We run a chain of stroke rehab clinics and need a two-glove set for mirror training. The patient's weak left hand wears a glove that our table-top air pump opens and closes. The good right hand wears a sensor glove that the weak hand copies. It reports each digit's bend to the pump unit by Bluetooth, with no wire between them, and must last an eight-hour clinic day. We need about 5,000 sets a year. Our own workshop keeps them running, so a dead battery, a leaking hose or a leaking finger should be a quick bench job with hand tools.

Start with one adult size, 85 mm across the knuckles, which sit 22 to 24 mm apart. From knuckle to middle joint to last joint it's 43 and 26 mm on the index and ring fingers, 47 and 30 on the middle, 35 and 20 on the little. The thumb has 35 mm between its two joints. Each digit must move alone or with the rest, at about 25 degrees a second, and grip with 0.2 kg at the pad, 25 mm past the last joint, as the hand closes from rest. I want 80 degrees at finger knuckles and middle joints, 60 at last joints and 50 at the thumb's knuckle. Never push a finger's middle or last joint past straight, or any other joint more than 20 degrees back. Many hands arrive stiff and half closed, and people train with cups and balls, so keep the inside of the hand as free as you can.

Nothing on the fingers should stand more than 25 mm above the glove's back. Both gloves together should stay under 220 g, counting only the first 250 mm of air line. The pump gives -60 to +100 kPa, 150 at most, and stands up to 1.2 m away. Its socket has five 5.7 mm bores in a row, at 0, 8.2, 14.8, 21.4 and 28 mm, with a latch slide 2.4 mm behind the face.

The designer's answer:

**What the hand asks for**

The hardest grip case is the middle finger, straight. 0.2 kg is 1.96 N, and the pad lies 47 + 30 + 25 = 102 mm from the knuckle, so the knuckle needs 0.20 N m. The middle joint needs 1.96 N x 55 mm = 0.11 N m and the last joint 0.05 N m. The wearer's own joints are the only pivots, so whatever I build must push across them without a hinge of its own.

Bladders under the fingers would fill the hand that is meant to hold a cup. I put the actuators on the back, where pressure lengthens them and closes the hand, and vacuum shortens them and opens it.

One long bellows per finger is the obvious form. On the index it would run 105 mm from root to tip. Much of that lies over bone, where stretching does nothing, and a column of 105 mm buckles at about an eleventh of the load of one of 31 mm. I use a separate bellows at each joint, fourteen in all, with stiff brackets and link tubes over the bones. Each digit stays one air chamber.

**Bellows size and height**

Knuckles 22 mm apart limit the diameter. I take 17 mm over the crests and 10 mm at the roots. The mean diameter less the wall is 13.2 mm, which gives 137 mm² and 13.7 N at 100 kPa.

The air line lies 21 mm above the joints, so the push makes 0.29 N m. The 25 mm height limit would allow a lever of 26.5 mm and 0.36 N m. At 90 degrees, though, a 24 mm bellows would then have to grow by 42 mm instead of 33. I keep 21 mm. The folds' own spring takes part of the push, so I rate each joint at 87%, or 0.25 N m.

That lever is real only if the reaction runs near the joints. If the cloth on the finger's back carried it, 10 mm up, only 11 mm of lever would remain, or 0.15 N m, and the knuckle would fail its grip. So a cord that doesn't stretch runs along each digit's side seams, from 6 mm below the last joint to within about 3 mm of the knuckle's height. The cloth on the back is left free to stretch.

The index, middle and ring knuckles get bellows 31 mm long with 14 folds. The finger middle joints, the little finger's knuckle and the thumb's knuckle get 24 mm and 12 folds. The last joints get a bellows with 10 folds, moulded to a 24 degree bend, which is how a vented hand rests.

The material is a propylene-ethylene elastomer of 70 to 90 MPa. Ordinary polypropylene is some sixteen times stiffer and would use up the push. At 5,000 sets a year, blow moulding suits a thin, closed, folded shape, and the necks are reamed afterwards.

**Keeping soft folds in line**

A pressurised bellows bows out sideways. Tapered noses reach into it from its ends, and the nine straight bellows also have a 1.4 mm land at the middle root. A nylon guide snaps over the land and is sewn to the cloth. The stitches carry the load; the snap only holds the guide until it is sewn.

The noses are also the stops. At the finger middle and last joints, two 12 mm noses meet in a 24 mm gap, so as drawn they butt at straight, with nothing to spare. At the knuckles and both thumb joints, the gaps left between the noses let the joint open 16 or 17 degrees back.

**Air joints without glue**

Adhesives hold badly on a polyolefin, so every neck is crimped. The neck passes through the bracket's upright and over a spigot of 8.3 mm, and a stainless ferrule is closed on it to a bore of 8.8 mm. That presses a 0.45 mm wall to 0.25. The thinnest neck is 0.35 mm. On the smallest spigot the gap is 0.295 mm, still about 16% of squeeze.

Brackets and link tubes are moulded in ABS. Where a saddle foot carries an upright, 20.5 N at 150 kPa acts 9 mm above the foot. On a section 13 mm wide and 2.16 mm thick that bends to 18 MPa, under half of ABS's yield. In the narrow strips beside the eye I estimate 22 MPa, a little over half. Each grasp at 100 kPa repeats two thirds of both, so fatigue has yet to be worked out, and the uprights thickened if it governs. Feet are glued to the cloth and tied through it with braid.

**Cloth that goes on a stiff hand**

Full finger sleeves would have to be threaded over a clenched hand. Instead each digit has a tip pocket that ends 19 mm behind its last joint, and each finger a hook-and-loop strap behind its middle joint that opens fully. Two straps meet under the palm, one runs from the thumb's root to the back panel and two flaps close the cuff. The covers are 1.5 mm stretch cloth, one panel per joint, set over forms. The flat pieces are die-cut. The back panel is loop-faced, so the hose box simply sticks to it.

**Five hoses, one plug**

Single-digit training needs five lines. Soft 6 x 3 mm silicone hoses run from the digits to a junction box, where a nylon coupler passes each to a 4 x 2.5 mm hose. These lie side by side in a braided sleeve 1.4 m long. Ribs in the box and the plug grip the bare hoses against a pull.

At 25 degrees a second, three joints take in 0.436 x 21 x 137 x 3 = 3.8 cm³/s. Through the narrowest 1.5 mm bore that is about 2 m/s, so the passages don't set the speed.

The plug's nipples are 5.4 mm across, on the socket's own pitches. The odd 8.2 mm step lets it in one way only. Each O-ring has 0.81 mm of room for a 1 mm cord.

**The healthy hand**

Film bend sensors lie in pockets along the backs of the digits, long ones on three fingers and short ones on the thumb and little finger. Each is fixed at its tail and slides as the finger bends, so no wire crosses a knuckle. A lead plugs into a module on the back of the hand, with the radio board and a 110 mAh cell. At 10 mA that is 11 hours.

**Building and mending**

The cloth is sewn first. The hose set is built with its box and plug, and each digit's actuator is crimped from root to tip and leak-tested on the bench. With the glove on a hand form, the actuators go onto their hoses, and their feet are glued and tied. The sensor glove and its module follow.

For a new cell, the module peels off and opens with two screws. For a leaking hose, the five feed hoses pull off their barbs and the box peels off, so the whole hose set is exchanged.

**Check against the brief**

- Grip of 0.2 kg: to be tested. The knuckle has 0.25 N m rated against 0.20, but only about 0.21 where the cords run 3 mm above the joint. I estimate 0.11 N m at the middle joint near 88 degrees and 0.05 at the last joint at 75, so nothing is spare at the end of travel. If the grip falls short, the cords must come down to the knuckle's height and the folds be made softer.
- Bend of 80, 60 and 50 degrees: to be tested. The ranges allow at least 89, 75 and 60. The tip bellows is the weak one. Its ten folds hold about 80 mm of wall, and the thumb's last joint at 86 degrees would use 68, so little torque is left past 60.
- Backward limits: not shown. The noses butt at straight, and at 16 or 17 degrees against 20 elsewhere, but the feet rock on soft cloth. How far is to be tested, and the noses lengthened to make up for it.
- 25 degrees a second: to be tested with the pump.
- Opening the hand: to be tested on stiff hands. At -60 kPa each joint gets 8.2 N x 21 mm = 0.17 N m. If that's too little, the lever must rise.
- Digits move alone or together: met, five separate lines.
- Height: met, 19.5 mm above the finger's back with the hand straight.
- Mass: about 190 g by estimate, to be weighed.
- Pump 1.2 m away: met, with 1.4 m of line.
- Socket: met by the plug's pitches, its 5.4 mm nipples and seals in 5.7 mm bores, and a latch groove 2.4 mm behind the face.
- Eight hours: met by calculation with a new cell, 11 hours. Aged to 80% it gives 8.8, so the board's 10 mA has to be measured before release.
- Bends sent by Bluetooth: to be tested with the pump unit. There is one sensor for each digit.
- Hand size: met, each bellows lies over its joint, with the knuckles 22 to 24 mm apart. The outer two are 65 mm apart, which with a 20 mm finger makes 85.
- Free inside of the hand: met in part. Tip pockets, finger loops and palm straps remain.
- Going on a stiff hand: to be tested with patients.
- Bench repair: met for cell and hoses, missed for a leaking finger. Its ties and stitches must be cut and its feet unglued, the trade for light, flat fastenings. Before release the feet and guides need fastenings, tested at 150 kPa, that the workshop can undo with hand tools. The model still has the glued and tied feet and the sewn guides.
- 150 kPa and 5,000 sets: to be proved on first mouldings. The folds are deep for their pitch and the roots may come out thick, so samples must be cut open, leak-tested and cycled.

design.py (build123d, millimetres) builds the pieces and their assembly, and ends with product, the parts list, where each made piece names the folder of its shop programs. Its other words: bodies: what moves as one, the first standing still; joins: how the copies of a body hold; joints: a tree, each at 0 in the pose drawn; holds_by: the pair that keeps a setting, or hand, or load; stops: copies that meet at the end of a range; cables: drawn only; order: each copy with the way it comes from, and how far; show: about six seconds of the product at work; stands: false if it is held, hung or bolted down; mounted: what a wall, door or bench holds; slings: cloth or cord fast to two bodies; in_place: wound, tied or threaded where it sits; yearly: how many are made in a year; spec: the ratings, loads, sizes and flows of such a product; drives: what moves each axis; tools: tool points with their payload; tolerances: datums, sizes and fits that matter, by piece. Part 1 of 3:

FILE: design.py
"""Pneumatic hand rehabilitation set: a powered left glove and the right sensor glove that it mirrors."""

import functools
import math
from bisect import bisect
from collections import Counter, namedtuple
from itertools import accumulate

from build123d import *


# A place is (x, y, z, yaw, roll, pitch). In a hand or a digit, -y runs to the fingertips and +z is the back.
POWERED_AT = (118, 94, 176, 1, 32, 7.5)
SENSOR_AT = (-86, 80, 201, 0, -15, 8)

# Digits of the powered glove: place of the knuckle, the links up to the last joint, the bellows before it, bracket size, ranges from straight
Digit = namedtuple("Digit", "at links bellows size ranges")
DIGITS = {
    "thumb": Digit((-52, -52, -40.5, -35, -45, 21), (35,), ("short",), "medium", ((-16, 60), (-17, 86))),
    "index": Digit((-32.5, -88, -8.5, -8, -19.5, 2.5), (43, 26), ("knuckle", "short"), "medium", ((-17, 90), (0, 90), (0, 75))),
    "middle": Digit((-10.5, -91.5, 0, 0.5, -17.5, -1.5), (47, 30), ("knuckle", "short"), "long", ((-17, 95), (0, 95), (0, 75))),
    "ring": Digit((12.5, -89.5, 5, 12, -16, 0.5), (43, 26), ("knuckle", "short"), "medium", ((-17, 89), (0, 89), (0, 75))),
    "little": Digit((30.5, -77.5, 5.5, 20, -15.5, -6), (35, 20), ("short", "short"), "short", ((-17, 89), (0, 89), (0, 75))),
}
FINGERS = ("index", "middle", "ring", "little")
TIP_BEND = 24  # the last joint of each digit as it rests, vented
LEVER = 21  # air line above the wearer's joints
FINGER_W, FINGER_TOP = 23, 10  # a finger in its cloth: width, and its back above the joints

# Bellows, blow-moulded of an elastomer; ordinary PP is far too stiff. Their folds are strained 15% in a grasp and 20% at the end of a joint's range
BELLOWS_GRADE = "propylene-ethylene elastomer (reactor TPO) for blow moulding, 30 to 35 Shore D, flexural modulus 70 to 90 MPa, yield strain over 25%"
CREST_D, ROOT_D, CREST_BORE_R, ROOT_R = 17, 10, 0.35, 0.25
TIP_BEFORE, TIP_AFTER, TIP_R = 6, 18, 30  # uprights before and after the last joint; the tip bellows rests bent to this radius
TIP_STRAIGHT = TIP_BEFORE + (LEVER - TIP_R) * math.tan(math.radians(TIP_BEND / 2))
TIP_LENGTH = 2 * TIP_STRAIGHT + TIP_AFTER - TIP_BEFORE + TIP_R * math.radians(TIP_BEND)
Bellows = namedtuple("Bellows", "length folds wall land")  # the land widens the middle root for a guide
BELLOWS = {"knuckle": Bellows(31, 14, 0.3, 1.4), "short": Bellows(24, 12, 0.3, 1.4), "tip": Bellows(TIP_LENGTH, 10, 0.35, 0)}
# Each neck is reamed, stretches over a bead and passes through an upright. Behind it a ferrule crimps the neck on a spigot, and its flange takes the pull
LINK_D = 6
NECK_D, NECK_BORE, NECK_LEAD, SPIGOT_D, BEAD_D = 9.1, 8.2, 0.25, 8.3, 8.5
BEAD_L, SPIGOT_FROM, NECK_L, SPIGOT_END, PLUG_BORE_END = 1.6, 2, 4.3, 4.5, 8.5  # from the upright's face
FERRULE_D, FERRULE_L, FERRULE_T, FERRULE_GAP, CRIMP = 11, 2, 0.3, 0.1, 0.15  # ferrule and spigot squeeze the neck's wall, and seal the thinnest one too
NECK_FIT, SPIGOT_FIT = [-0.2, 0.22], "h11"  # limits of the two diameters under the ferrule
# Noses with rounded tips reach into each bellows from both ends. They keep the folds in line, and butt as the stop against vacuum
NOSE_L, NOSE_D, NOSE_R, NOSE_BORE, NOSE_NOTCH = {"long": 12, "short": 5.6}, 6, 1.3, 2.6, (1.2, 1)
# A guide of rounded section snaps over the land, and is sewn to the cloth by its two eyes, so that the folds can't bow out
GUIDE_W, GUIDE_T, GUIDE_R, GUIDE_PLAY, GUIDE_MOUTH = 1.5, 1.5, 0.6, 0.05, 9.2
GUIDE_EYE, GUIDE_EYE_X, GUIDE_DROP = 1.4, 5.8, 9.9
WORK_BAR, TOP_BAR, JOINT_SPEED, TIP_KG = 1, 1.5, 25, 0.2  # working and highest pressure, degrees a second, grip at a fingertip
EFFICIENCY = 0.87  # over a grasp, the folds' own spring takes the rest of the push

# Brackets
BRACKET_L = {"short": 9, "medium": 13, "long": 17}
UPRIGHT_T, UPRIGHT_R, UPRIGHT_DRAFT, UPRIGHT_FILLET = 2, 6.3, 1, 0.5
FOOT_W, FOOT_T, SADDLE_R, FOOT_SINK = 13, 2.2, 17, 0.15
TIP_FOOT_L, ROOT_FOOT_L, HEEL_R = 12, 15, 4
EYE_D, EYE_CHAMFER, PLUG_LEG_T = 9.7, 0.3, 3
FEED_D, FEED_BORE = 6, 3  # the feed hose has a thick wall against kinking
TIE_W, TIE_T = 2, 0.4

# Cloth of the powered glove. Rows are (y, x0, x of the ridge, x1, height, fullness toward +x) over the side seam's plane
CLOTH_T, FULL, SKIRT = 1.5, 2.5, 3
SEAM_DROP, SEAM_TILT = 6, 5  # the side seam lies so far under the last joint, and rises toward the knuckle
TIP_END, TIP_NOSE, TIP_SEAM = -36, 11, 8.5  # from the last joint
WEBBING_W, WEBBING_T, TAPE_AT = 12, 0.6, 10
# A loop of hook-and-loop tape opens to let the finger in, and laps under it to suit its girth: (depth as set, lap in degrees)
LOOP_W, LOOP_T, LOOP_CLEAR, LOOPS = 8, 0.8, 2, {"finger": (11.5, 130), "little": (7.5, 130)}  # it stays so far ahead of the web
EDGE_CORD_D = 1.2  # it binds each digit's edge level with the joints, does not stretch, and takes the bellows' thrust back to the hand
WEB, FLARE_W = 14, 34  # the web lies so far past the knuckle; behind it the cloth widens into the hand's back
# Each joint has a panel of its own. They meet under the U-brackets, or just ahead of the little finger's first one, ahead of the ties, and over the loops, which keep clear of the web
MIDDLE_SEAM = {digit.size: min(TIP_BEFORE + BELLOWS["short"].length + 1.5 * BRACKET_L[digit.size] - 2, sum(digit.links) - WEB - LOOP_CLEAR - LOOP_W / 2 - 1)
               for digit in map(DIGITS.get, FINGERS)}
TUCK = {"thumb": 40, "index": 17, "middle": 19, "ring": 19, "little": 13}  # the orange cloth ends so far behind the knuckle
SPREAD = {"thumb": (-12, 11.7), "index": (-12, 11.7), "middle": (-11.7, 11.7), "ring": (-11.7, 11.7), "little": (-11.7, 12)}  # and laps its neighbours here
POCKET_ROWS = ((-36, 11), (-22, 11), (-11, 8.5), (2, 5.5), (19, 6))  # (y, depth), palm side
PANEL_RIM, PANEL_FRONT, PANEL_FEET, PANEL_SIDE, PANEL_SHOULDER, CUFF_END = -12, -76.5, -49, 42, (2, 5.5), 14
PANEL_NOTCH_AT, PANEL_NOTCH_D = (32, -87), 40  # its front edge is scalloped behind the little finger's knuckle
CUFF_X, CUFF_W = (-38, 29), 24
PANEL_ROWS = ((-39, -41.5, -5, 41.5, 26.5, 2.4), (-30, -41, -8, 40, 27.7, 2), (-12, -40.2, -11, 34, 29.2, 2), (1, -38, -8, 29, 30.2, 2.2), (14, -38, -3, 29, 32, 2.5))
BINDING_D = 2.4  # round both cuffs
GUSSET_AT = (-35.7, 0, -12, -8, -56, 0)
GUSSET = ((0.5, -24, 2), (-6.5, -24, 2), (-17.6, -43, 6), (-17.6, -57, 20), (-24, -66, 20), (-31, -89, 2), (-4, -94, 10), (3.6, -104, 0.6), (3.6, -79, 1), (0.5, -76.5, 1))  # (x, y, corner radius)

# Straps: each is a flat length, a rolled bend and a leg. Hook patches catch in the loop face of the black cloth
STRAP_T, ROLL_R, PATCH = 1.5, 10, (26, 20, 1)  # palm side
Strap = namedtuple("Strap", "flat thick radius angle leg")
THUMB_STRAP_AT, THUMB_STRAP_W, THUMB_STRAP_L = (-13.6, -75.5, 1.3, -13, 8), 25, 72  # its place on the gusset
STITCH_D, STITCH_ROWS, STITCH_ENDS = 0.6, (-4.5, 4.5), (2, THUMB_STRAP_L - 4)  # two rows of top stitching run along it
BAND_FROM, BAND_TURN = 10, 61  # the black patch on the thumb strap's roll
LOOP_R, LOOP_TURN = 9.5, 189  # the thumb strap's end is drawn flat, and in use wraps the back panel's flank
FLAP_LEG, FLAP_L, LAP = 1, (44, 36), 4  # flaps and palm straps lap inside the back panel
# The web strap leaves the index knuckle's side, ahead of the thumb's web, and slants back under the palm. The palm strap crosses to it
# from behind the little finger's knuckle: (x, y and yaw where each rolls up, length, width there)
WEB_STRAP, PALM_STRAP, PALM_STRAP_W = (-29, -83, -7.5, 46, 16), (31.9, -59, 180, 54, 22), 22
PALM_Z, PALM_SLOPE = -16.5, 13  # they lie on the palm, which slopes as the knuckles do

# Cloth of the sensor glove. The hand's rows are (y, x0, ridge, x1, back height, palm depth)
SENSOR_T, SENSOR_CUFF, SENSOR_HAND_NOSE, SENSOR_BLUNT = 1, 25, 24, 0.06
SENSOR_HAND = ((-130, -15, 19, 52, 9, 9), (-102, -20, 20, 53, 13, 12), (-80, -21, 24, 55, 16, 14), (-55, -17, 28, 58, 20, 16),
               (-36, -17, 24, 51, 21, 18), (-10, -21, 9, 37, 21, 19), (10, -28, 0, 28, 22, 20), (25, -33, -4, 24, 23, 21))
# Its digits: place (x, y, yaw), nose, rows (y, x0, x1, back height, palm depth)
SENSOR_DIGITS = {
    "thumb": ((47, -52, 30), 14, ((-96, -4.5, 5, 6, 6.5), (-78, -8, 7.5, 8, 8), (-60, -14, 9, 10, 10), (-40, -19, 10.5, 12.5, 13), (-18, -16, 10, 15, 14), (16, -14, 4, 14, 11))),
    "index": ((43, -90, -1), 10, ((-98, -12.5, 4, 7, 7.5), (-84, -10.5, 7.5, 8, 8), (-62, -7, 10.5, 9, 9), (-35, -7.5, 11, 10, 10), (-10, -10, 10.5, 12, 11), (15, -9, 8, 10, 9))),
    "middle": ((21, -95, -9), 11, ((-100, -7, 8, 7.5, 7.5), (-82, -11, 9.5, 8.5, 8.5), (-62, -11, 10, 9.5, 9.5), (-35, -7.5, 11, 10.5, 10), (-10, -10, 10, 13, 11), (15, -9, 9, 11, 9))),
    "ring": ((-1, -92, -13), 10, ((-94, -8.5, 10, 7.5, 7.5), (-78, -11, 9.5, 8.5, 8.5), (-60, -10, 8.5, 9, 9), (-35, -7.5, 8.5, 10, 10), (-10, -10, 10, 12, 11), (15, -9, 9, 10, 9))),
    "little": ((-13, -82, -23), 9, ((-80, -8, 8, 7, 7), (-66, -9, 8.5, 8, 8), (-45, -8, 7, 8.5, 8.5), (-22, -8.5, 8, 9.5, 9), (-6, -4.5, 9.5, 9.5, 8), (16, -2, 10, 9.5, 6))),
}
# Rounded webs between digits: place, radius, width
SENSOR_WEBS = (((52.5, -92, 0, 22), 10.5, 24), ((31, -124, 0, -3), 6.5, 20), ((-14.5, -108, 0, -18), 7, 18))
PIPING_D, PIPING = 2.2, ((0.06, -45), (0.25, -57), (0.5, -66), (0.75, -71), (0.96, -73))  # (share of the way across, y)
# Film sensors of 2.2 and 4.5 inches. Each spans its digit's knuckle, is fixed by its tail behind it, and slides in its pocket
SENSOR_L, SENSOR_W, SENSOR_FILM, POCKET_W, POCKET_T = {"short": 73.7, "long": 112.2}, 6.35, 0.45, 9, 0.5
SENSOR_LIES = {"thumb": ("short", (0.2, -84, 4.9, 1, 1.5, 7)), "index": ("long", (1.1, -86, 4.9, 0.5, 7, 3.5)), "middle": ("long", (3.2, -88, 4.2, 2, 6.5, 5)),
               "ring": ("long", (2.8, -82, 3.9, 3, -2.5, 5)), "little": ("short", (-2.9, -60, 3.9, -5.5, -4, 4))}  # size, and its tip's place in the digit

# Housings: two moulded halves that meet at z = 0, a lip on the lid and two screws from below
WALL, DRAFT, LIP, LIP_GAP = 2.1, 2, (0.9, 1), 0.2  # walls and lips
SCREW_D, SCREW_L, SCREW_HEAD, SCREW_SEAT = 2.2, 9.5, (4.2, 1.8), -4.7
PILOT_D, CLEAR_D, HEAD_ROOM, BOSS_D, SEAT_D = 1.75, 2.5, 4.8, 4.8, 7.4

# Junction box
BOX_AT, BOX_SIZE, BOX_END_R = (6.5, -22.5, 23, -12, 14, 0), (52, 40), 18
BOX_DEPTH, BOX_EDGE, BOX_BORDER, BOX_RECESS = {-1: 7, 1: 7.5}, 2.8, 5, 0.3
BOX_SCREWS, BOX_PATCH_AT = ((-11.8, -12.8), (16.5, 6.5)), (-1, 0)
# Five-way coupler: each feed barb points toward its hose's way in
BAR_Y, BAR_W, BAR_H, BAR_X, INDEX_Y = -2, 4.6, 6, (-22.8, 12.6), -7.5
THUMB_X, SUPPLY_X = -18.5, (-13.2, -8.6, -3, 3.7, 10.4)
Barb = namedtuple("Barb", "stem crest tip bore length")
FEED_BARB, SUPPLY_BARB = Barb(3.2, 4.2, 2.8, 1.8, 5.5), Barb(2.8, 3.2, 2.3, 1.5, 5.5)  # for hose 6 x 3 and 4 x 2.5
PEG_X, PEG_D, PEG_L, PEG_PLAY, PIN_DRAFT, CORE_D = (-16, 7), 2.4, 1.3, 0.1, 0.6, 2.4
BALL_D, BALL_SEAT = 3, 2.2  # the rubber ball is squeezed by a fifth, and the box's wall stands behind it
# Where each feed hose passes the box's wall. No hose bends tighter than three diameters
FEED_PORTS = {"thumb": (-19.2, 12, -0.7, 14, 0, -12), "index": (-22.4, -8.2, -0.5, 103, 0, -10), "middle": (-4.7, -18.6, -1, 157, 0, -12),
              "ring": (2.8, -18.8, 0.5, 166, 0, 6), "little": (11.3, -16.9, 0.7, 192, 0, 12)}
FEED_WAY = {"thumb": (((-45.9, -9.2, -15.1), (0.29, 0.88, 0.37)), ((-41.4, 4.1, 1.4), (0.27, 0.17, 0.95)), ((-24.6, 9.5, 18.4), (0.93, -0.08, 0.36))),
            "index": (((-37.1, -46.9, 15.8), (-0.17, 0.85, 0.49)),), "middle": (((-12.5, -50.2, 20.5), (0.6, 0.78, 0.19)),)}  # (point, direction)

# Supply line: five hoses side by side in a braided sleeve. It is 1.4 m long, and is drawn 0.25 m long
SUPPLY_D, SUPPLY_BORE, SUPPLY_PITCH = 4, 2.5, 4.1
SLEEVE, SLEEVE_T, SLEEVE_X = (22.4, 5.8), 0.7, -1.5
SLEEVE_OUT, SLEEVE_IN, SLEEVE_FLARE, SLEEVE_PORT = 2, 7.5, 2, (23.4, 5.2)  # its ends are pinched and glued in the box and the plug
# Two pairs of ribs in the box and two in the plug grip the bare hoses against a pull: (y of each, length)
GRIP_RIBS, GRIP_GAP, GRIP_T = {"box": ((9.2, 12.2), 27), "plug": ((-6.5, -9.5), 27)}, 3.4, 1.2
SLEEVE_WAY = (((31, 24, 26), (-0.4, -0.7, 0.1)), ((59, 24, 45), (-0.7, -0.4, 0.5)), ((93, 3, 32), (-0.3, -0.4, 0.9)),
              ((108, -11, 14), (0.1, -0.5, 0.8)), ((125, -30, -12), (0.4, -0.6, 0.7)))  # (point, the way across its five hoses)
PLUG_AT = (154, -75, -70, -55, -42, -95)
# Supply plug: the uneven pitch lets it in one way round only
PLUG_SIZE, PLUG_R, PLUG_DEPTH, PLUG_WALL = (40, 34), 3.5, 6.5, 1.8
PLUG_X, PLUG_BAR_Y, PLUG_BAR_L, PLUG_PEG_X = (-14, -5.8, 0.8, 7.4, 14), 12, 33, 10.5
# Its nipples enter bores of 5.7 in the pump unit, which squeeze each O-ring 4 x 1 by a fifth; the socket's latch slide drops into their grooves
NIPPLE, O_RING, GROOVE_W = (5.4, 11.5), (4, 1), 1.4  # (diameter, length), (bore, cord)
LATCH_GROOVE, SEAL_GROOVE = (5.1, 4.4), (8.3, 4.08)  # (place, root diameter)

# Tag on the thumb's hose
TAG_NECK, TAG_PLATE, TAG_T, TAG_RIBS = (17, 6), (18, 12), 1.6, 6
TAG_TAIL, TAG_MOUTH, TAG_CLIP_T, TAG_BORE = 9, 4.4, 1.3, 5.7
TAG_AT, TAG_ROLL = 0.73, -10  # share of the way along the hose's last span before the box

# Sensor module
MODULE_AT, MODULE_L, MODULE_W, MODULE_R = (19.5, -48.5, 29.7, 8, -9, 3), 46, (35, 23), (6, 9)
MODULE_DEPTH, MODULE_EDGE = {-1: 7.2, 1: 6.6}, 2.4
MODULE_SCREWS, MODULE_PATCH_AT = ((-15.4, -9), (15.4, 0)), (-6, 3)
BOARD_T, BOARD_GAP, BOARD_HOLE = 1, 0.3, 2.5
USB_TAB, SWITCH_TAB = (13.4, 0.6), (9.4, 1.1)  # (width, reach) of the board under its sockets
LEAD_X, SWITCH_X = -9.5, 8  # along the rear wall
SOCKET, LEAD_NOSE, LEAD_HOUSING = (8, 4.3, 2.9), (6.6, 3, 1.9), (7, 2.8)  # JST SH, six ways at 1.0 pitch
LEAD_FLANGE, LEAD_GRIP, LEAD_REACH = (9, 0.8), (13, 4.6, 4.6), 3.5  # the lid shuts over the plug's flange, and so takes any pull on the lead
USB_WINDOW = (9.6, 3.5)  # for a USB-C receptacle
# The switch's slider: its flange runs in a pocket inside the wall and shuts the slot, and its button stands proud
SLIDER_FLANGE, SLIDER_BUTTON, SLIDER_PROUD, SLIDER_PLAY = (7.6, 0.8, 2.7), (3.8, 2.2), 1.3, 0.1
SWITCH_CASE, KNOB, SWITCH_TRAVEL = (6.7, 2.6, 1.4), (1.3, 3.4, 0.8), 1.5
LAMP_AT, LAMP_D = (12, -6.5), 1.6
CELL, CELL_AT, TAPE_T, FILM_T = (31, 15, 3), (-4.6, 2.6), 0.5, 0.1
CELL_PLUG, CELL_PLUG_AT, CELL_NOTCH_Y, CELL_PITCH = (5.4, 4.3, 1.4), (-9, -7.6), -13.6, 1.2
LEAD_D, WIRE_D, CELL_WIRE_D, SPLICE = 2, 0.8, 0.6, (-11, -55, 4)  # wires and splice
LEAD_HOLE_D, LEAD_HOLE_AT = 2.5, (-17, -55, 3)  # in the back; the lead is stitched down behind it
# The sensors' wires are tacked under the back: from its share of the way across, each runs over in a lane of its own
WIRE_SHARES, WIRE_LANE, WIRE_PITCH, WIRE_SINK = {"thumb": 0.2, "index": 0.2, "middle": 0.5, "ring": 0.72, "little": 0.85}, -46, 2, 1.8
LEAD_WAY = (((-16, -35, 20), (-0.6, -0.5, -0.6)), ((-24, -47, 9), (-0.1, -0.7, -0.7)), (LEAD_HOLE_AT, (1, 0, 0)))  # (point, direction)

OPEN, SHUT = ((-8, -24), (-8, 0, -24)), ((22, 24), (54, 58, 22))


def frame(x, y, z, yaw=0, roll=0, pitch=0):
    return Pos(x, y, z) * Rot(0, 0, yaw) * Rot(0, roll, 0) * Rot(pitch, 0, 0)


def point(place, x=0, y=0, z=0):
    return (place * Pos(x, y, z)).position


def way(place, x=0, y=0, z=0):
    return point(place, x, y, z) - place.position


POWERED, SENSOR = frame(*POWERED_AT), frame(*SENSOR_AT)
SEAM = Pos(0, 0, -SEAM_DROP) * Rot(SEAM_TILT, 0, 0)  # a digit's cloth, from its last joint
ALONG = Rot(90, 0, 0)  # turns +z toward the fingertip


def knuckle(name):
    return frame(*DIGITS[name].at)


def last_joint(name):
    return knuckle(name) * Pos(0, -sum(DIGITS[name].links), 0)


def chain(name):
    """A digit's actuator from root to tip, as (kind, y of its rear face from the knuckle); the tip bellows comes last."""
    digit = DIGITS[name]
    y, out = TIP_BEFORE - sum(digit.links), []
    for kind in digit.bellows[::-1]:
        y += BRACKET_L[digit.size]
        out.insert(0, ("bracket", y))
        y += BELLOWS[kind].length
        out.insert(0, (kind, y))
    return [*out, ("tip", TIP_BEFORE - sum(digit.links))]


# ---------------------------------------------------------------- cloth, stretched over hand forms

def between(rows, y):
    """The row at y, on curves that pass through the given rows and never overshoot them."""
    y = min(max(y, rows[0][0]), rows[-1][0])
    rates = [[(v - u) / (b[0] - a[0]) for u, v in zip(a, b)] for a, b in zip(rows, rows[1:])]
    slopes = [rates[0], *([2 * p * q / (p + q) if p * q > 0 else 0 for p, q in zip(a, b)] for a, b in zip(rates, rates[1:])), rates[-1]]
    k = min(bisect([r[0] for r in rows], y), len(rows) - 1) - 1
    h = rows[k + 1][0] - rows[k][0]
    t = (y - rows[k][0]) / h
    return [(1 + 2 * t) * (1 - t) ** 2 * a + t * (1 - t) ** 2 * h * p + t * t * (3 - 2 * t) * b + t * t * (t - 1) * h * q
            for a, b, p, q in zip(rows[k], rows[k + 1], slopes[k], slopes[k + 1])][1:]


def spaced(line, count):
    """So many points at even steps along a fine line of points."""
    run = [0, *accumulate(math.dist(a, b) for a, b in zip(line, line[1:]))]
    spots = [(bisect(run, s := run[-1] * k / (count - 1)) - 1, s) for k in range(1, count - 1)]
    return [line[0], *(tuple(u + (v - u) * (s - run[i]) / (run[i + 1] - run[i]) for u, v in zip(line[i], line[i + 1])) for i, s in spots), line[-1]]


def vault(x0, ridge, x1, high, full=FULL):
    """A cross-section from x1 over the ridge to x0, with a skirt below the seam. Fullness 2 is an ellipse."""
    turns = [k * math.pi / 120 for k in range(61)]
    right = [(ridge + (x1 - ridge) * math.cos(t) ** (2 / full), high * math.sin(t) ** (2 / full)) for t in turns[:-1]]
    left = [(ridge + (x0 - ridge) * abs(math.cos(t)) ** (2 / FULL), high * math.sin(t) ** (2 / FULL)) for t in turns[::-1]]
    return [(x1, -SKIRT), *right, *left, (x0, -SKIRT)]


def arch(y, points):
    curve = Edge.make_spline([Vector(x, y, z) for x, z in points], parameters=list(range(len(points))))
    return Wire([curve, Edge.make_line(curve @ 1, curve @ 0)])


@functools.cache
def hand_form(rows, inset=0, nose=0, past=4, blunt=0.015):
    """A smooth solid along y through the rows, less inset all round. It runs past its open ends; nose rounds off the first."""
    first = rows[0][0] + (inset + blunt * nose if nose else -past - inset)
    last = rows[-1][0] + past + inset
    fine = []
    for k in range(301):
        y = first + (last - first) * (k / 300) ** 1.5
        x0, ridge, x1, high, full = between(rows, y)
        lean = [inset * min(math.hypot(1, b - a), 2.5) for a, b in zip(between(rows, y - 0.5), between(rows, y + 0.5))]
        s = max(rows[0][0] + nose - y, 0) / (nose - inset) if nose else 0
        middle, half = (x0 + lean[0] + x1 - lean[2]) / 2, (x1 - lean[2] - x0 - lean[0]) / 2 * math.sqrt(1 - s * s)
        fine.append((y, middle - half, ridge + (middle - ridge) * s * s, middle + half, (high - lean[3]) * math.sqrt(1 - s ** 3), full))
    count = min(max(round((last - first) / 3.5), 8), 30)
    return Solid.make_loft([arch(y, spaced(vault(*row), 15)) for y, *row in spaced(fine, count)])


def cloth_panel(outer, inner, y0, y1, sides=(-150, 150)):
    """Cloth over a form, trimmed at the side seam and at its ends."""
    with BuildPart() as panel:
        add(outer)
        with Locations((sides[0], y0, 0)):
            Box(sides[1] - sides[0], y1 - y0, 60, align=Align.MIN, mode=Mode.INTERSECT)
        add(inner, mode=Mode.SUBTRACT)
    return panel.part


def crown(y):
    """Height of a finger's back over the side seam, at y from the last joint."""
    corner = point(SEAM.inverse(), 0, -FINGER_TOP * math.tan(math.radians(TIP_BEND / 2)), FINGER_TOP)
    return corner.Z - (y - corner.Y) * math.tan(math.radians(SEAM_TILT if y > corner.Y else SEAM_TILT - TIP_BEND))


def finger_rows(*ys):
    return tuple((y, -FINGER_W / 2, 0, FINGER_W / 2, crown(y), FULL) for y in ys)


def tip_form(inset=0):
    return hand_form(finger_rows(TIP_END, -24, -14, -6, 5, 9, TIP_SEAM + 4), inset, TIP_NOSE)


def pocket_form(inset=0):
    return hand_form(tuple((y, -FINGER_W / 2, 0, FINGER_W / 2, deep, FULL) for y, deep in POCKET_ROWS), inset, TIP_NOSE)


def middle_form(size, inset=0):
    return hand_form(finger_rows(TIP_SEAM - 4, MIDDLE_SEAM[size] + 4), inset)


def knuckle_span(name):
    return TIP_SEAM if name == "thumb" else MIDDLE_SEAM[DIGITS[name].size], sum(DIGITS[name].links) + TUCK[name]


def knuckle_form(name, inset=0):
    """It widens toward its neighbours only. The thumb's rises by one thickness of cloth to carry its root bracket."""
    (front, back), joint = knuckle_span(name), sum(DIGITS[name].links)
    x0 = -FINGER_W / 2 if name in ("thumb", "index") else -FLARE_W / 2
    x1 = FINGER_W / 2 if name == "little" else FLARE_W / 2
    wide = ((y, x0, 0, x1, crown(y) + CLOTH_T * (name == "thumb"), FULL) for y in (joint + 7, joint + 10, back + 4))
    return hand_form((*finger_rows(front - 4, joint - 4 if name == "thumb" else max(joint - WEB, front) + 2), *wide), inset)


def knuckle_line(y):
    """The back panel's section at y, where it lies over the four fingers' roots and carries their brackets."""
    top, side, line = FINGER_TOP + CLOTH_T, FINGER_W / 2 + CLOTH_T, []
    for name in FINGERS[::-1]:
        shoulder = [(side * 0.95, top * 0.45), (side * 0.8, top * 0.73)]
        beside = {"little": shoulder, "ring": [(8.5, top - 0.5)] * (y < PANEL_FEET - 20)}.get(name, [])
        flank = [*beside, (4.5, top - 0.2), (-4.5, top - 0.2), *((-x, z) for x, z in shoulder[::-1] if name == "index")]
        for x, z in flank:
            start, along = point(knuckle(name), x, 0, z), way(knuckle(name), 0, 1, 0)
            spot = start + along * ((y - start.Y) / along.Y)
            line.append((spot.X, spot.Z - PANEL_RIM))
    right, left = max(line[0][0] + 2.5, PANEL_SIDE), line[-1][0] - 0.5
    edge = [(max(x, right - inset), z) for (x, z), inset in zip(line, PANEL_SHOULDER)]  # the hand's edge stays out behind the little finger
    line = [(right, -SKIRT), (right, 0), (right, 0.7 * line[0][1]), *edge, *line[len(edge):], (left, 0), (left, -SKIRT)]
    rows = [(s, *spot) for s, spot in zip([0, *accumulate(math.dist(a, b) for a, b in zip(line, line[1:]))], line)]
    return [between(rows, rows[-1][0] * k / 120) for k in range(121)]


@functools.cache
def back_form(inset=0):
    lines = [(y, knuckle_line(y)) for y in (PANEL_FRONT - 6, PANEL_FEET - 22, PANEL_FEET - 11, PANEL_FEET)]
    lines += [(y, vault(*row)) for y, *row in PANEL_ROWS]
    rows = [(y, *(v for spot in spaced(line, 35) for v in spot)) for y, line in lines]
    first, last, sections = PANEL_FRONT - 4 - inset, CUFF_END + 4 + inset, []
    for k in range(25):
        y = first + (last - first) * k / 24
        before, spots, after = ([Vector(x, z) for x, z in zip(flat[::2], flat[1::2])] for flat in (between(rows, y + s) for s in (-0.5, 0, 0.5)))
        ways = [Vector(0, 1), *((b - a).normalized() for a, b in zip(spots, spots[2:])), Vector(0, -1)]
        normals = [Vector(-w.Y, w.X) for w in ways]
        sections.append(arch(y, [tuple(p + n * inset * math.hypot(1, n.dot(b - a)))[:2] for a, p, b, n in zip(before, spots, after, normals)]))
    return Solid.make_loft(sections)


@functools.cache
def sensor_form(side, inset=0):
    """The sensor glove's form, on the back (side 1) or the palm (side -1); the palm's is turned over about y."""
    def rows(table):
        return tuple((y, *sorted((side * x0, side * ridge, side * x1)), (back if side > 0 else palm), FULL) for y, x0, ridge, x1, back, palm in table)
    with BuildPart() as form:
        add(hand_form(rows(SENSOR_HAND), inset, SENSOR_HAND_NOSE))
        for (x, y, yaw), nose, table in SENSOR_DIGITS.values():
            add(frame(side * x, y, 0, side * yaw) * hand_form(rows((s, x0, 0, x1, back, palm) for s, x0, x1, back, palm in table), inset, nose, 2 - 2 * inset, SENSOR_BLUNT))
        for (x, y, z, yaw), radius, width in SENSOR_WEBS:
            with Locations(frame(side * x, y, z, side * yaw)):
                Cylinder(radius - inset, width - 2 * inset, rotation=(0, 90, 0))
    return form.part


def make_back_panel():
    cloth = cloth_panel(back_form(), back_form(CLOTH_T), PANEL_FRONT, CUFF_END)
    with BuildPart() as panel:
        add(cloth)
        with Locations(PANEL_NOTCH_AT):
            Cylinder(PANEL_NOTCH_D / 2, 80, mode=Mode.SUBTRACT)
    return panel.part


def make_knuckle_cover(name):
    return cloth_panel(knuckle_form(name), knuckle_form(name, CLOTH_T), *knuckle_span(name), SPREAD[name])


def make_middle_cover(size):
    return cloth_panel(middle_form(size), middle_form(size, CLOTH_T), TIP_SEAM, MIDDLE_SEAM[size])


def make_tip_cover():
    return cloth_panel(tip_form(), tip_form(CLOTH_T), TIP_END - 1, TIP_SEAM)


def make_finger_pocket():
    return cloth_panel(pocket_form(), pocket_form(CLOTH_T), TIP_END - 1, POCKET_ROWS[-1][0])


def make_sensor_panel(side):
    """The back (side 1) has a hole for the sensors' lead."""
    cloth = cloth_panel(sensor_form(side), sensor_form(side, SENSOR_T), -250, SENSOR_CUFF)
    with BuildPart() as panel:
        add(cloth)
        if side > 0:
            with Locations(LEAD_HOLE_AT):
                Cylinder(LEAD_HOLE_D / 2, 6 * SENSOR_T, rotation=(0, 90, 0), mode=Mode.SUBTRACT)
    return panel.part


# ---------------------------------------------------------------- cloth, cut flat

def rounded_outline(corners):
    """A face through (x, y, corner radius)."""
    with BuildSketch() as outline:
        Polygon(*[c[:2] for c in corners], align=None)
        for x, y, r in corners:
            if r:
                fillet(outline.vertices().sort_by_distance((x, y, 0))[0], r)
    return outline.sketch


def oblong(length, width, radius):
    return tuple((x * length / 2, y * width / 2, radius) for x, y in ((-1, -1), (1, -1), (1, 1), (-1, 1)))


def tongue(length, width, radius, skew=0, end_width=None):
    aside, half = length * math.tan(math.radians(skew)), (end_width or width) / 2
    return (0, -width / 2, 0), (length, aside - half, radius), (length, aside + half, radius), (0, width / 2, 0)


def skew(place, toward):
    aim = point(place.inverse(), *toward.position)
    return math.degrees(math.atan2(aim.Y, aim.X))


def flat_piece(corners, thick):
    outline = rounded_outline(corners)
    with BuildPart() as piece:
        extrude(outline, thick, dir=(0, 0, 1))
    return piece.part


FLAT_PIECES = {"gusset": (GUSSET, CLOTH_T), "hook patch": (oblong(*PATCH[:2], 3), PATCH[2]),
               **{f"{size} sensor pocket": (oblong(POCKET_W, length + 2.3, 3), POCKET_T) for size, length in SENSOR_L.items()}}
LAYER = STRAP_T + PATCH[2]
CUFF_Y, CUFF_Z = CUFF_END - CUFF_W / 2, PANEL_RIM - FLAP_LEG - ROLL_R - STRAP_T
WEB_ROOT, PALM_ROOT = (frame(0, 0, PALM_Z, 0, -PALM_SLOPE) * frame(x, y, -drop, yaw) for (x, y, yaw, *_), drop in ((WEB_STRAP, 0), (PALM_STRAP, LAYER)))
STRAPS = {
    "thumb strap": Strap(tongue(THUMB_STRAP_L, THUMB_STRAP_W, 6), STRAP_T, LOOP_R, LOOP_TURN, 10),
    "loop patch": Strap(tongue(2, THUMB_STRAP_W, 0), PATCH[2], LOOP_R + STRAP_T, BAND_TURN, 1),
    "inner cuff flap": Strap(tongue(FLAP_L[0], CUFF_W, 4), STRAP_T, ROLL_R, 90, FLAP_LEG + LAP),
    "outer cuff flap": Strap(tongue(FLAP_L[1], CUFF_W, 11), STRAP_T, ROLL_R, 90, FLAP_LEG + LAYER + LAP),
    "web strap": Strap(tongue(*WEB_STRAP[3:], 4, skew(WEB_ROOT, PALM_ROOT), PALM_STRAP_W), STRAP_T, ROLL_R, 90 + PALM_SLOPE, FLAP_LEG + LAP),
    "palm strap": Strap(tongue(*PALM_STRAP[3:], 6, skew(PALM_ROOT, WEB_ROOT)), STRAP_T, ROLL_R, 90 - PALM_SLOPE, FLAP_LEG + LAP),
}


def make_strap(name):
    """The flat lies on z = 0 toward +x; at x = 0 it rolls up and runs on as the leg."""
    flat, thick, radius, angle, leg = STRAPS[name]
    outline, width = rounded_outline(flat), flat[-1][1] - flat[0][1]
    roll = Axis((0, 0, radius + thick), (0, 1, 0))
    with BuildPart() as strap:
        with BuildSketch(Plane.YZ) as section:
            Rectangle(width, thick, align=(Align.CENTER, Align.MIN))
        revolve(axis=roll, revolution_arc=angle)
        turned = section.sketch.face().rotate(roll, angle)
        extrude(turned, leg, dir=Vector(-1, 0, 0).rotate(Axis.Y, angle))
        extrude(outline, thick, dir=(0, 0, 1))
    return strap.part


GUSSET_PLACE = frame(*GUSSET_AT)
THUMB_STRAP = GUSSET_PLACE * frame(*THUMB_STRAP_AT) * frame(0, 0, LOOP_R + STRAP_T, 90, LOOP_TURN - 180, 180) * Pos(0, 0, -LOOP_R - STRAP_T)
BAND = THUMB_STRAP * frame(0, 0, LOOP_R + STRAP_T, 0, BAND_FROM) * Pos(0, 0, -LOOP_R - LAYER)
INNER_FLAP = frame(CUFF_X[1] - CLOTH_T - ROLL_R - STRAP_T, CUFF_Y, CUFF_Z, 180)
OUTER_FLAP = frame(CUFF_X[0] + CLOTH_T + ROLL_R + STRAP_T, CUFF_Y, CUFF_Z - LAYER)
PATCH_PLACES = (OUTER_FLAP * Pos(FLAP_L[1] - 18, 0, STRAP_T), PALM_ROOT * Rot(0, 0, skew(PALM_ROOT, WEB_ROOT)) * Pos(PALM_STRAP[3] - 16, 0, STRAP_T),
                THUMB_STRAP * Pos(THUMB_STRAP_L - 13.5, 2.4, STRAP_T))


def seam_level(y):
    return y * math.tan(math.radians(SEAM_TILT)) - SEAM_DROP


def webbing_line(y, inset):
    """Across a finger's back at y from the last joint, inside its cloth."""
    half = FINGER_W / 2 - inset
    return [(x, seam_level(y) + z) for x, z in spaced(vault(-half, 0, half, FINGER_TOP - seam_level(y) - inset)[1:-1], 13)]


def loop_y(name):
    """A loop backs the seam at the first U-bracket."""
    return MIDDLE_SEAM[DIGITS[name].size] + 1


def loop_line(size, inset):
    """From the tape's inner end under the finger, over its back, and on outside that end."""
    (depth, lap), seam = LOOPS[size], seam_level(loop_y("little" if size == "little" else "index"))
    line = []
    for step in range(4 * (360 + lap) + 1):
        turn = step / 4 - 90 - lap / 2
        c, s = math.cos(math.radians(turn)), math.sin(math.radians(turn))
        rise = min(max((turn - 175) / (90 - lap / 2), 0), 1)
        out = (LOOP_T + 0.05) * rise * rise * (3 - 2 * rise) - inset
        half, high = FINGER_W / 2 - CLOTH_T + out, (FINGER_TOP - CLOTH_T - seam if s > 0 else depth) + out
        reach = (abs(c / half) ** FULL + abs(s / high) ** FULL) ** (-1 / FULL)
        line.append((reach * c, seam + reach * s))
    return spaced(line, 49)


def band(outer, inner, width):
    """A length of tape between two lines across a finger."""
    with BuildPart() as tape:
        with BuildSketch(Plane.XZ):
            with BuildLine():
                Spline(outer)
                Spline(inner)
                for end in (0, -1):
                    Line(outer[end], inner[end])
            make_face()
        extrude(amount=width / 2, both=True)
    return tape.part


def make_finger_loop(size):
    """It holds the first U-bracket down on the finger."""
    return band(loop_line(size, 0), loop_line(size, LOOP_T), LOOP_W)


def make_seam_tape():
    """It backs the seam before the last joint, where the pocket closes round the finger."""
    return band(*(webbing_line(TAPE_AT, inset)[1:-1] for inset in (CLOTH_T, CLOTH_T + WEBBING_T)), WEBBING_W)


def cord(spots, d, closed=False):
    path = Edge.make_spline(spots, periodic=closed)
    with BuildPart() as length:
        with BuildSketch(Plane(path @ 0, z_dir=path % 0)):
            Circle(d / 2)
        sweep(path=path)
    return length.part


def make_cuff_binding():
    y, x0, ridge, x1, high, full = PANEL_ROWS[-1]
    line = vault(x0 + CLOTH_T / 2, ridge, x1 - CLOTH_T / 2, high - CLOTH_T / 2, full)[1:-1]
    return cord([Vector(x, y + BINDING_D / 2 - 0.15, z) for x, z in spaced(line, 21)], BINDING_D)


def make_tie(under):
    """A turn of braid over a bracket's foot, stitched through the cloth and whatever lies under it."""
    with BuildPart() as tie:
        for grow, mode in ((TIE_T, Mode.ADD), (0, Mode.SUBTRACT)):
            with BuildSketch(Plane.XZ):
                with Locations((0, sole(True)[0] - SADDLE_R)):
                    Circle(SADDLE_R + FOOT_T + grow)
                    Circle(SADDLE_R - CLOTH_T - under + FOOT_SINK - grow, mode=Mode.SUBTRACT)
                Rectangle(FOOT_W + 2 * grow, 2 * LEVER, mode=Mode.INTERSECT)
            extrude(amount=TIE_W / 2, both=True, mode=mode)
    return tie.part


def make_root_tie():
    """The same round a root bracket's flat foot."""
    with BuildPart() as tie:
        with BuildSketch(Plane.XZ):
            with Locations((0, sole(False)[0] + (FOOT_T - CLOTH_T) / 2)):
                Rectangle(FOOT_W + 2 * TIE_T, FOOT_T + CLOTH_T + 2 * TIE_T)
                Rectangle(FOOT_W, FOOT_T + CLOTH_T, mode=Mode.SUBTRACT)
        extrude(amount=TIE_W / 2, both=True)
    return tie.part


# ---------------------------------------------------------------- actuators

def fold_runs(kind, inside, crest_d):
    """The outside or inside of a bellows as runs of (radius, distance along it): a neck, an arc at each crest and root, a neck."""
    length, folds, wall, land = BELLOWS[kind]
    pitch, outer = (length - land) / folds, CREST_BORE_R + wall
    crest, root = crest_d / 2 - outer, ROOT_D / 2 + ROOT_R
    lean = math.atan2(pitch / 2, crest - root) - math.asin((outer + ROOT_R) / math.hypot(pitch / 2, crest - root))
    rounds = ((root, -ROOT_R - wall), (crest, CREST_BORE_R)) if inside else ((root, -ROOT_R), (crest, outer))
    def arc(k, start=-1, end=1):
        centre, radius = rounds[k % 2]
        middle = k * pitch / 2 + land * (k + start / 2 >= folds)
        turns = [(math.pi / 2 - lean) * (start + (end - start) * step / 4) for step in range(5)]
        return [(centre + radius * math.cos(t), middle + abs(radius) * math.sin(t)) for t in turns]
    arcs = [run for k in range(1, 2 * folds) for run in ((arc(k, end=0), arc(k, start=0)) if land and k == folds else (arc(k),))]
    neck = [(NECK_BORE / 2, wall), (NECK_BORE / 2, -NECK_L - 1)] if inside else [(NECK_D / 2, 0), (NECK_D / 2, NECK_LEAD - NECK_L), (NECK_D / 2 - NECK_LEAD, -NECK_L)]
    return [neck[::-1], *arcs, [(r, length - s) for r, s in neck]]


def straight_folds(kind, inside, crest_d):
    runs = [[(r, -s) for r, s in run] for run in fold_runs(kind, inside, crest_d)]
    with BuildPart() as folds:
        with BuildSketch():
            with BuildLine():
                Polyline(*runs[-1], (0, runs[-1][-1][1]), (0, runs[0][0][1]), *runs[0])
                for arc in runs[1:-1]:
                    ThreePointArc(arc[::2])
                for before, after in zip(runs, runs[1:]):
                    Line(before[-1], after[0])
            make_face()
        revolve(axis=Axis.Y)
    return folds.part


def tip_station(s):
    """The tip bellows' section at s along it: straight, round the bent joint, and straight again."""
    turn = min(max(s - TIP_STRAIGHT, 0) / TIP_R, math.radians(TIP_BEND))
    return Pos(0, -TIP_STRAIGHT, -TIP_R) * Rot(math.degrees(turn), 0, 0) * Pos(0, TIP_STRAIGHT + turn * TIP_R - s, TIP_R)


def curved_folds(inside, crest_d):
    return Solid.make_loft([Wire.make_circle(r, Plane(tip_station(s) * ALONG)) for run in fold_runs("tip", inside, crest_d) for r, s in run], ruled=True)


def bellows_body(kind, inside, crest_d=CREST_D):
    return curved_folds(inside, crest_d) if kind == "tip" else straight_folds(kind, inside, crest_d)


def make_bellows(kind):
    outside, inside = bellows_body(kind, False), bellows_body(kind, True)
    with BuildPart() as bellows:
        add(outside)
        add(inside, mode=Mode.SUBTRACT)
    return bellows.part


def make_ferrule():
    """As crimped, behind an upright whose face is y = 0."""
    bore, flange = NECK_D / 2 - CRIMP, -UPRIGHT_T - FERRULE_GAP
    with BuildPart() as ferrule:
        with BuildSketch():
            with Locations((bore, flange)):
                Rectangle(FERRULE_D / 2 - bore, FERRULE_T, align=(Align.MIN, Align.MAX))
                Rectangle(FERRULE_T, FERRULE_L, align=(Align.MIN, Align.MAX))
        revolve(axis=Axis.Y)
    return ferrule.part


def make_fold_guide():
    """An arch over the land, on two legs that end in eyes."""
    with BuildPart() as guide:
        with BuildSketch(Plane.XZ) as outline:
            for grow, mode in ((GUIDE_W, Mode.ADD), (0, Mode.SUBTRACT)):
                Circle(ROOT_D / 2 + GUIDE_PLAY + grow, mode=mode)
                Rectangle(GUIDE_MOUTH + 2 * grow, GUIDE_DROP, align=(Align.CENTER, Align.MAX), mode=mode)
            with Locations((-GUIDE_EYE_X, -GUIDE_DROP), (GUIDE_EYE_X, -GUIDE_DROP)):
                Circle(GUIDE_EYE / 2 + GUIDE_W)
                Circle(GUIDE_EYE / 2, mode=Mode.SUBTRACT)
            fillet(outline.vertices().filter_by_position(Axis.Y, 1 - GUIDE_DROP, -1), 1)
        extrude(amount=GUIDE_T / 2, both=True)
        fillet([edge for face in guide.faces().filter_by(Plane.XZ) for edge in face.edges()], GUIDE_R)
    return guide.part


def sole(saddle):
    """Height of a bracket's underside at its middle and at its edges, from the air line."""
    middle = FINGER_TOP - FOOT_SINK - LEVER + (0 if saddle else CLOTH_T - FOOT_SINK)
    return middle, middle - (SADDLE_R - math.sqrt(SADDLE_R ** 2 - FOOT_W ** 2 / 4)) * saddle


def make_bracket(length, uprights, saddle=True):
    """A foot from y = 0 to -length, with an upright at one end or at both. The air line is the y axis, and passes through their eyes."""
    (middle, edge), lean = sole(saddle), math.tan(math.radians(UPRIGHT_DRAFT))
    with BuildPart() as bracket:
        with BuildSketch(Plane.XZ):
            with BuildLine():
                Polyline((-UPRIGHT_R, 0.3), (-FOOT_W / 2, edge + FOOT_T), (-FOOT_W / 2, edge))
                Polyline((UPRIGHT_R, 0.3), (FOOT_W / 2, edge + FOOT_T), (FOOT_W / 2, edge))
                ThreePointArc((-UPRIGHT_R, 0.3), (0, UPRIGHT_R), (UPRIGHT_R, 0.3))
                if saddle:
                    ThreePointArc((-FOOT_W / 2, edge), (0, middle), (FOOT_W / 2, edge))
                else:
                    Line((-FOOT_W / 2, edge), (FOOT_W / 2, edge))
            make_face()
        extrude(amount=length)
        with BuildPart(mode=Mode.SUBTRACT):  # the room over the foot
            with BuildSketch(Plane.YZ):
                far = ((UPRIGHT_T - length - 7 * lean, 7), (UPRIGHT_T - length + 14 * lean, -14)) if uprights == 2 else ((-length - 1, 7), (-length - 1, -14))
                Polygon((-UPRIGHT_T - 14 * lean, -14), (-UPRIGHT_T + 7 * lean, 7), *far, align=None)
            extrude(amount=FOOT_W, both=True)
            if saddle:
                with Locations((0, 0, middle - SADDLE_R)):
                    Cylinder(SADDLE_R + FOOT_T, 4 * length, rotation=(90, 0, 0), mode=Mode.SUBTRACT)
            else:
                with Locations((0, 0, middle + FOOT_T)):
                    Box(4 * FOOT_W, 4 * length, 20, align=(Align.CENTER, Align.CENTER, Align.MAX), mode=Mode.SUBTRACT)
        corners = [e for e in bracket.edges() if e.length > 10 and abs((e @ 0.5).Z - middle - FOOT_T) < 0.01 and abs((e @ 0.5).X) < 0.01]
        fillet([e for e in corners if -length + 1 < (e @ 0.5).Y], UPRIGHT_FILLET)
        if not saddle:
            fillet(bracket.edges().filter_by(Axis.Z).group_by(Axis.Y)[0], HEEL_R)
        Cylinder(EYE_D / 2, 4 * length, rotation=(90, 0, 0), mode=Mode.SUBTRACT)
        chamfer([edge for face in bracket.faces().filter_by(Axis.Y) for eye in face.inner_wires() for edge in eye.edges()], EYE_CHAMFER)
    return bracket.part


def make_u_bracket(size):
    return make_bracket(BRACKET_L[size], 2)


def make_root_bracket():
    return make_bracket(ROOT_FOOT_L, 1, saddle=False)


def make_tip_bracket():
    return make_bracket(TIP_FOOT_L, 1)


def nose_line(size):
    """(radius, y, rounding) from a nose's tip over its bead to the spigot; the upright's face is y = 0."""
    return [(0, NOSE_L[size], 0), (NOSE_D / 2, NOSE_L[size], NOSE_R), (BEAD_D / 2, 0, 0), (BEAD_D / 2, -BEAD_L, 0), (SPIGOT_D / 2, -SPIGOT_FROM, 0)]


def nose_pin(size, start, past=1):
    """A nose's bore from y = start, and the notch that lets air out when two noses butt; it opens sideways, away from the folds that bear on the tip."""
    bore = air_way(Pos(), NOSE_BORE, start, NOSE_L[size] + past)
    with BuildPart() as pin:
        with BuildSketch(Plane.ZY):
            with Locations((0, NOSE_L[size] - NOSE_NOTCH[1])):
                Trapezoid(NOSE_NOTCH[0], NOSE_NOTCH[1] + 1, 93, align=(Align.CENTER, Align.MIN))
        extrude(amount=BEAD_D / 2, both=True)
        add(bore)
    return pin.part


def link_pins(size, past=1):
    pin = nose_pin("long", -BRACKET_L[size] / 2, past)
    return {"+Y": [pin], "-Y": [frame(0, -BRACKET_L[size], 0, 180) * pin]}


def root_pins(size, past=1):
    return {"+Y": [nose_pin(size, 0, past)], "-Y": [air_way(Rot(0, 0, 180), FEED_BARB.bore, 0, SPIGOT_END + FEED_BARB.length + past)]}


def plug_pins(size, past=1):
    return {"+Y": [nose_pin(size, -PLUG_BORE_END, past)]}


def turned_fitting(line, pins, *more):
    outline = rounded_outline(line)
    with BuildPart() as fitting:
        revolve(outline, axis=Axis.Y)
        for solid in more:
            add(solid)
        for row in pins.values():
            add(row, mode=Mode.SUBTRACT)
    return fitting.part


def make_link_tube(size):
    """It joins two bellows between the uprights of a U-bracket."""
    half = [*nose_line("long"), *([(SPIGOT_D / 2, -SPIGOT_END, 0), (LINK_D / 2, -SPIGOT_END, 0)] if BRACKET_L[size] > 2 * SPIGOT_END else [])]
    return turned_fitting([*half, *((r, -BRACKET_L[size] - y, rounding) for r, y, rounding in half[::-1])], link_pins(size))


def make_root_nose(size):
    """The first neck seals on its spigot. Its barb stands clear behind neck and ferrule, and takes the feed hose after the crimp."""
    line = [*nose_line(size), (SPIGOT_D / 2, -SPIGOT_END, 0), (0, -SPIGOT_END, 0)]
    return turned_fitting(line, root_pins(size), frame(0, -SPIGOT_END, 0, 180) * barb(*FEED_BARB))

def make_tip_plug(size):
    """It is blind, and shuts the digit's air chamber. Its leg is cemented on the bracket's foot, takes the thrust and locates the ferrule."""
    back, floor = -PLUG_BORE_END - 1.4, sole(True)[0] + FOOT_T
    heel, toe = -2 * UPRIGHT_T - TIE_W / 2 - 0.1, 0.2 - TIP_FOOT_L
    with BuildPart() as leg:
        with BuildSketch(Plane.YZ):
            Polygon((heel, floor), (heel, floor + 1), (-SPIGOT_END, -NECK_D / 2), (-SPIGOT_END, -2), (back + 0.2, -2), (toe, floor + 1), (toe, floor), align=None)
        extrude(amount=PLUG_LEG_T / 2, both=True, taper=0.6)
    line = [*nose_line(size), (SPIGOT_D / 2, back, 1), (0, back, 0)]
    return turned_fitting(line, plug_pins(size), leg.part)


def stations(kind, size=None):
    """The places of all bellows of one kind, or of all U-brackets of one size, from the thumb to the little finger."""
    return [POWERED * knuckle(name) * Pos(0, y, LEVER) for name, digit in DIGITS.items() for k, y in chain(name) if k == kind and size in (None, digit.size)]


def guide_places(name):
    return [knuckle(name) * Pos(0, y - BELLOWS[kind].length / 2, LEVER) for kind, y in chain(name) if kind in BELLOWS and BELLOWS[kind].land]


def root_place(name):
    return knuckle(name) * Pos(0, chain(name)[0][1], LEVER) * Rot(0, 0, 180)


def tip_place(name):
    return last_joint(name) * Rot(TIP_BEND, 0, 0) * Pos(0, -TIP_AFTER, LEVER)


def root_nose(name):
    return "long" if DIGITS[name].bellows[0] == "knuckle" else "short"


def tip_nose(name):
    """The thumb's last joint alone bends back past straight."""
    return "long" if name in FINGERS else "short"


def bracket_places(name):
    return [knuckle(name) * Pos(0, y, LEVER) for kind, y in chain(name) if kind == "bracket"]


def upright_places(name):
    """Each upright's face from root to tip; +y points into its bellows."""
    far = frame(0, -BRACKET_L[DIGITS[name].size], 0, 180)
    return [root_place(name), *(place * end for place in bracket_places(name) for end in (Pos(), far)), tip_place(name)]


def cloth_place(name):
    return POWERED * last_joint(name) * SEAM


# ---------------------------------------------------------------- housings

def oval(length, width, end_r):
    """Four arcs."""
    a, b = length / 2, width / 2
    big = (a * a + b * b - 2 * a * end_r) / (2 * (b - end_r))
    x, y, _ = Vector(a - end_r, 0) + Vector(a - end_r, big - b).normalized() * end_r
    with BuildSketch() as outline:
        with BuildLine():
            for s in (1, -1):
                ThreePointArc((s * x, -s * y), (s * a, 0), (s * x, s * y))
                ThreePointArc((s * x, s * y), (0, s * b), (-s * x, s * y))
        make_face()
    return outline.sketch


@functools.cache
def plan(housing, inset=0):
    """A housing's outline at the parting, less inset."""
    if housing == "box":
        return oval(*(v - 2 * inset for v in BOX_SIZE), BOX_END_R - inset)
    x = MODULE_L / 2
    corners = oblong(*PLUG_SIZE, PLUG_R) if housing == "plug" else tuple(
        (s * x, t * MODULE_W[s > 0] / 2, MODULE_R[s > 0]) for s, t in ((-1, -1), (1, -1), (1, 1), (-1, 1)))
    outline = rounded_outline(corners)
    with BuildSketch() as inner:
        add(outline)
        if inset:
            offset(amount=-inset)
    return inner.sketch


def dome(housing, side, inset=0):
    """The solid form of a half: the lid's (side 1) or the base's (side -1)."""
    depth, edge = {"box": (BOX_DEPTH[side], BOX_EDGE), "module": (MODULE_DEPTH[side], MODULE_EDGE), "plug": (PLUG_DEPTH, 2.4)}[housing]
    outline = plan(housing, inset)
    with BuildPart() as form:
        extrude(outline, depth - inset, dir=(0, 0, 1), taper=DRAFT)
        fillet(form.faces().sort_by(Axis.Z)[-1].edges(), max(edge - inset, 0.6))
        if side < 0:
            mirror(about=Plane.XY, mode=Mode.REPLACE)
    return form.part


def post(x, y, d, z_tip, z_root):
    """A boss of diameter d at its tip, with 1 degree of draft."""
    high = abs(z_root - z_tip)
    return Solid.make_cone(d / 2, d / 2 + high * math.tan(math.radians(1)), high, Plane((x, y, z_tip), z_dir=(0, 0, z_root - z_tip)))


def port(place, width, high, side, grow=0, length=12):
    """A rounded opening along y through a wall, centred on the parting; it runs straight out through the open side."""
    with BuildPart() as opening:
        with BuildSketch(Plane.XZ):
            if width > high:
                SlotOverall(width + 2 * grow, high + 2 * grow)
            else:
                Circle(high / 2 + grow)
            with Locations((0, -side * 2.5)):
                Rectangle(width + 2 * grow, 5)
        extrude(amount=-length)
    return place * opening.part


def window(place, width, high, grow=0, length=6):
    """A notch in a lid's rim, with draft."""
    with BuildPart() as opening:
        with BuildSketch(Plane.XZ):
            with Locations((0, -1.5)):
                Trapezoid(width + 2 * grow + 0.3, high + grow + 1.5, 87, align=(Align.CENTER, Align.MIN))
        extrude(amount=-length)
    return place * opening.part


def screwed_half(housing, side, screws, post_top, openings, extras=()):
    """A lid with its lip and pilot bosses, or a base with its rebate, screw seats and posts."""
    outside, room = dome(housing, side), dome(housing, side, WALL)
    depth = (BOX_DEPTH if housing == "box" else MODULE_DEPTH)[side]
    root = side * (depth - WALL + 0.3)
    step, bore = plan(housing, WALL - LIP[0] - LIP_GAP * (side < 0)), plan(housing, WALL)
    with BuildPart() as half:
        add(outside)
        add(room, mode=Mode.SUBTRACT)
        if side > 0:
            extrude(step, LIP[1], dir=(0, 0, -1))
            extrude(bore, LIP[1], dir=(0, 0, -1), mode=Mode.SUBTRACT)
        else:
            extrude(step, LIP[1] + LIP_GAP, dir=(0, 0, -1), mode=Mode.SUBTRACT)
        for opening in openings:
            add(opening, mode=Mode.SUBTRACT)
        for boss in extras:
            add(boss)
        for x, y in screws:
            if side > 0:
                add(post(x, y, BOSS_D, 0, root))
                add(Solid.make_cylinder(PILOT_D / 2, SCREW_L + SCREW_SEAT + 0.6, Plane((x, y, 0))), mode=Mode.SUBTRACT)
            else:
                add(post(x, y, BOSS_D, post_top, SCREW_SEAT))
                add(post(x, y, SEAT_D, SCREW_SEAT + 1.4, root))
                add(post(x, y, HEAD_ROOM, SCREW_SEAT, -depth - 1), mode=Mode.SUBTRACT)
                add(Solid.make_cylinder(CLEAR_D / 2, depth, Plane((x, y, -depth))), mode=Mode.SUBTRACT)
    return half.part


def make_screw():
    """Thread-forming pan-head screw for plastics."""
    with BuildPart() as screw:
        with BuildSketch(Plane.XZ):
            Polygon((0, -SCREW_L), (0.2, -SCREW_L), (SCREW_D / 2, 1.8 - SCREW_L), (SCREW_D / 2, 0), (SCREW_HEAD[0] / 2, 0),
                    (SCREW_HEAD[0] / 2, 1), (1.4, SCREW_HEAD[1]), (0, SCREW_HEAD[1]), align=None)
        revolve(axis=Axis.Z)
        with Locations((0, 0, SCREW_HEAD[1])):
            for turn in (0, 90):
                Box(2.2, 0.5, 2, rotation=(0, 0, turn), mode=Mode.SUBTRACT)
    return screw.part


# ---------------------------------------------------------------- junction box, hoses and plug

BOX, PLUG = frame(*BOX_AT), frame(*PLUG_AT)
# Where each feed hose meets the coupler; +y points out of the box
BARBS = {"thumb": frame(THUMB_X, BAR_Y + BAR_W / 2, 0), "index": frame(SUPPLY_X[1] - BAR_W / 2, INDEX_Y, 0, 90),
         **{name: frame(x, BAR_Y - BAR_W / 2, 0, 180) for name, x in zip(FINGERS[1:], SUPPLY_X[2:])}}


def box_ports(side, grow=0, length=0):
    feeds = [port(frame(*at) * Pos(0, -4.5, 0), FEED_D + 0.3, FEED_D + 0.3, side, grow, 10 + length) for at in FEED_PORTS.values()]
    return [*feeds, port(Pos(SLEEVE_X, BOX_SIZE[1] / 2 - 7, 0), *SLEEVE_PORT, side, grow, 9 + length)]


def grip_ribs(housing, x, side, depth):
    ys, length = GRIP_RIBS[housing]
    with BuildPart() as ribs:
        with BuildSketch(Plane.XY.offset(side * GRIP_GAP / 2)):
            with Locations(*[(x, y) for y in ys]):
                Rectangle(length, GRIP_T)
        extrude(amount=side * (depth + 0.3 - GRIP_GAP / 2), taper=-1)
    return ribs.solids()


def peg_boss(x, y, side, depth):
    with BuildPart() as boss:
        add(post(x, y, BAR_W, side * (BAR_H / 2 + PEG_PLAY), side * (depth + 0.3)))
        add(Solid.make_cylinder(PEG_D / 2 + PEG_PLAY, depth - BAR_H / 2 + 0.2, Plane((x, y, side * BAR_H / 2), z_dir=(0, 0, side))), mode=Mode.SUBTRACT)
    return boss.part


def box_recess():
    """The lid's top lies a little under its border."""
    outline = Pos(0, 0, BOX_DEPTH[1] - BOX_RECESS) * plan("box", BOX_BORDER)
    with BuildPart() as recess:
        extrude(outline, 1, dir=(0, 0, 1), taper=-30)
    return recess.part


def boss_web():
    """It joins the lid's front boss to the wall beside it."""
    with BuildPart() as web:
        with BuildSketch(frame(*BOX_SCREWS[0], 0, -23)):
            Rectangle(BOSS_D - 0.2, BOSS_D / 2 + 0.8, align=(Align.CENTER, Align.MAX))
        extrude(amount=BOX_DEPTH[1] - WALL + 0.3, taper=-1)
    return web.part


def make_box_half(side):
    depth = BOX_DEPTH[side] - WALL
    openings, extras = box_ports(side), [*(peg_boss(x, BAR_Y, side, depth) for x in PEG_X), *grip_ribs("box", SLEEVE_X, side, depth)]
    if side > 0:
        openings.append(box_recess())
        extras.append(boss_web())
    return screwed_half("box", side, BOX_SCREWS, 0, openings, extras)


def barb(stem, crest, tip, bore, length):
    """Along +y, with a lead-in that is smaller than the hose's bore."""
    with BuildPart() as tail:
        with BuildSketch():
            Polygon((0, -0.1), (stem / 2, -0.1), (stem / 2, length - 3), (crest / 2, length - 3), (tip / 2 + 0.25, length - 0.5), (tip / 2, length), (0, length), align=None)
        revolve(axis=Axis.Y)
    return tail.part


def air_way(place, d, start, end):
    """A passage that widens toward its mouth."""
    return place * Solid.make_cone(d / 2, d / 2 + (end - start) * math.tan(math.radians(PIN_DRAFT)), end - start, Plane((0, start, 0), z_dir=(0, 1, 0)))
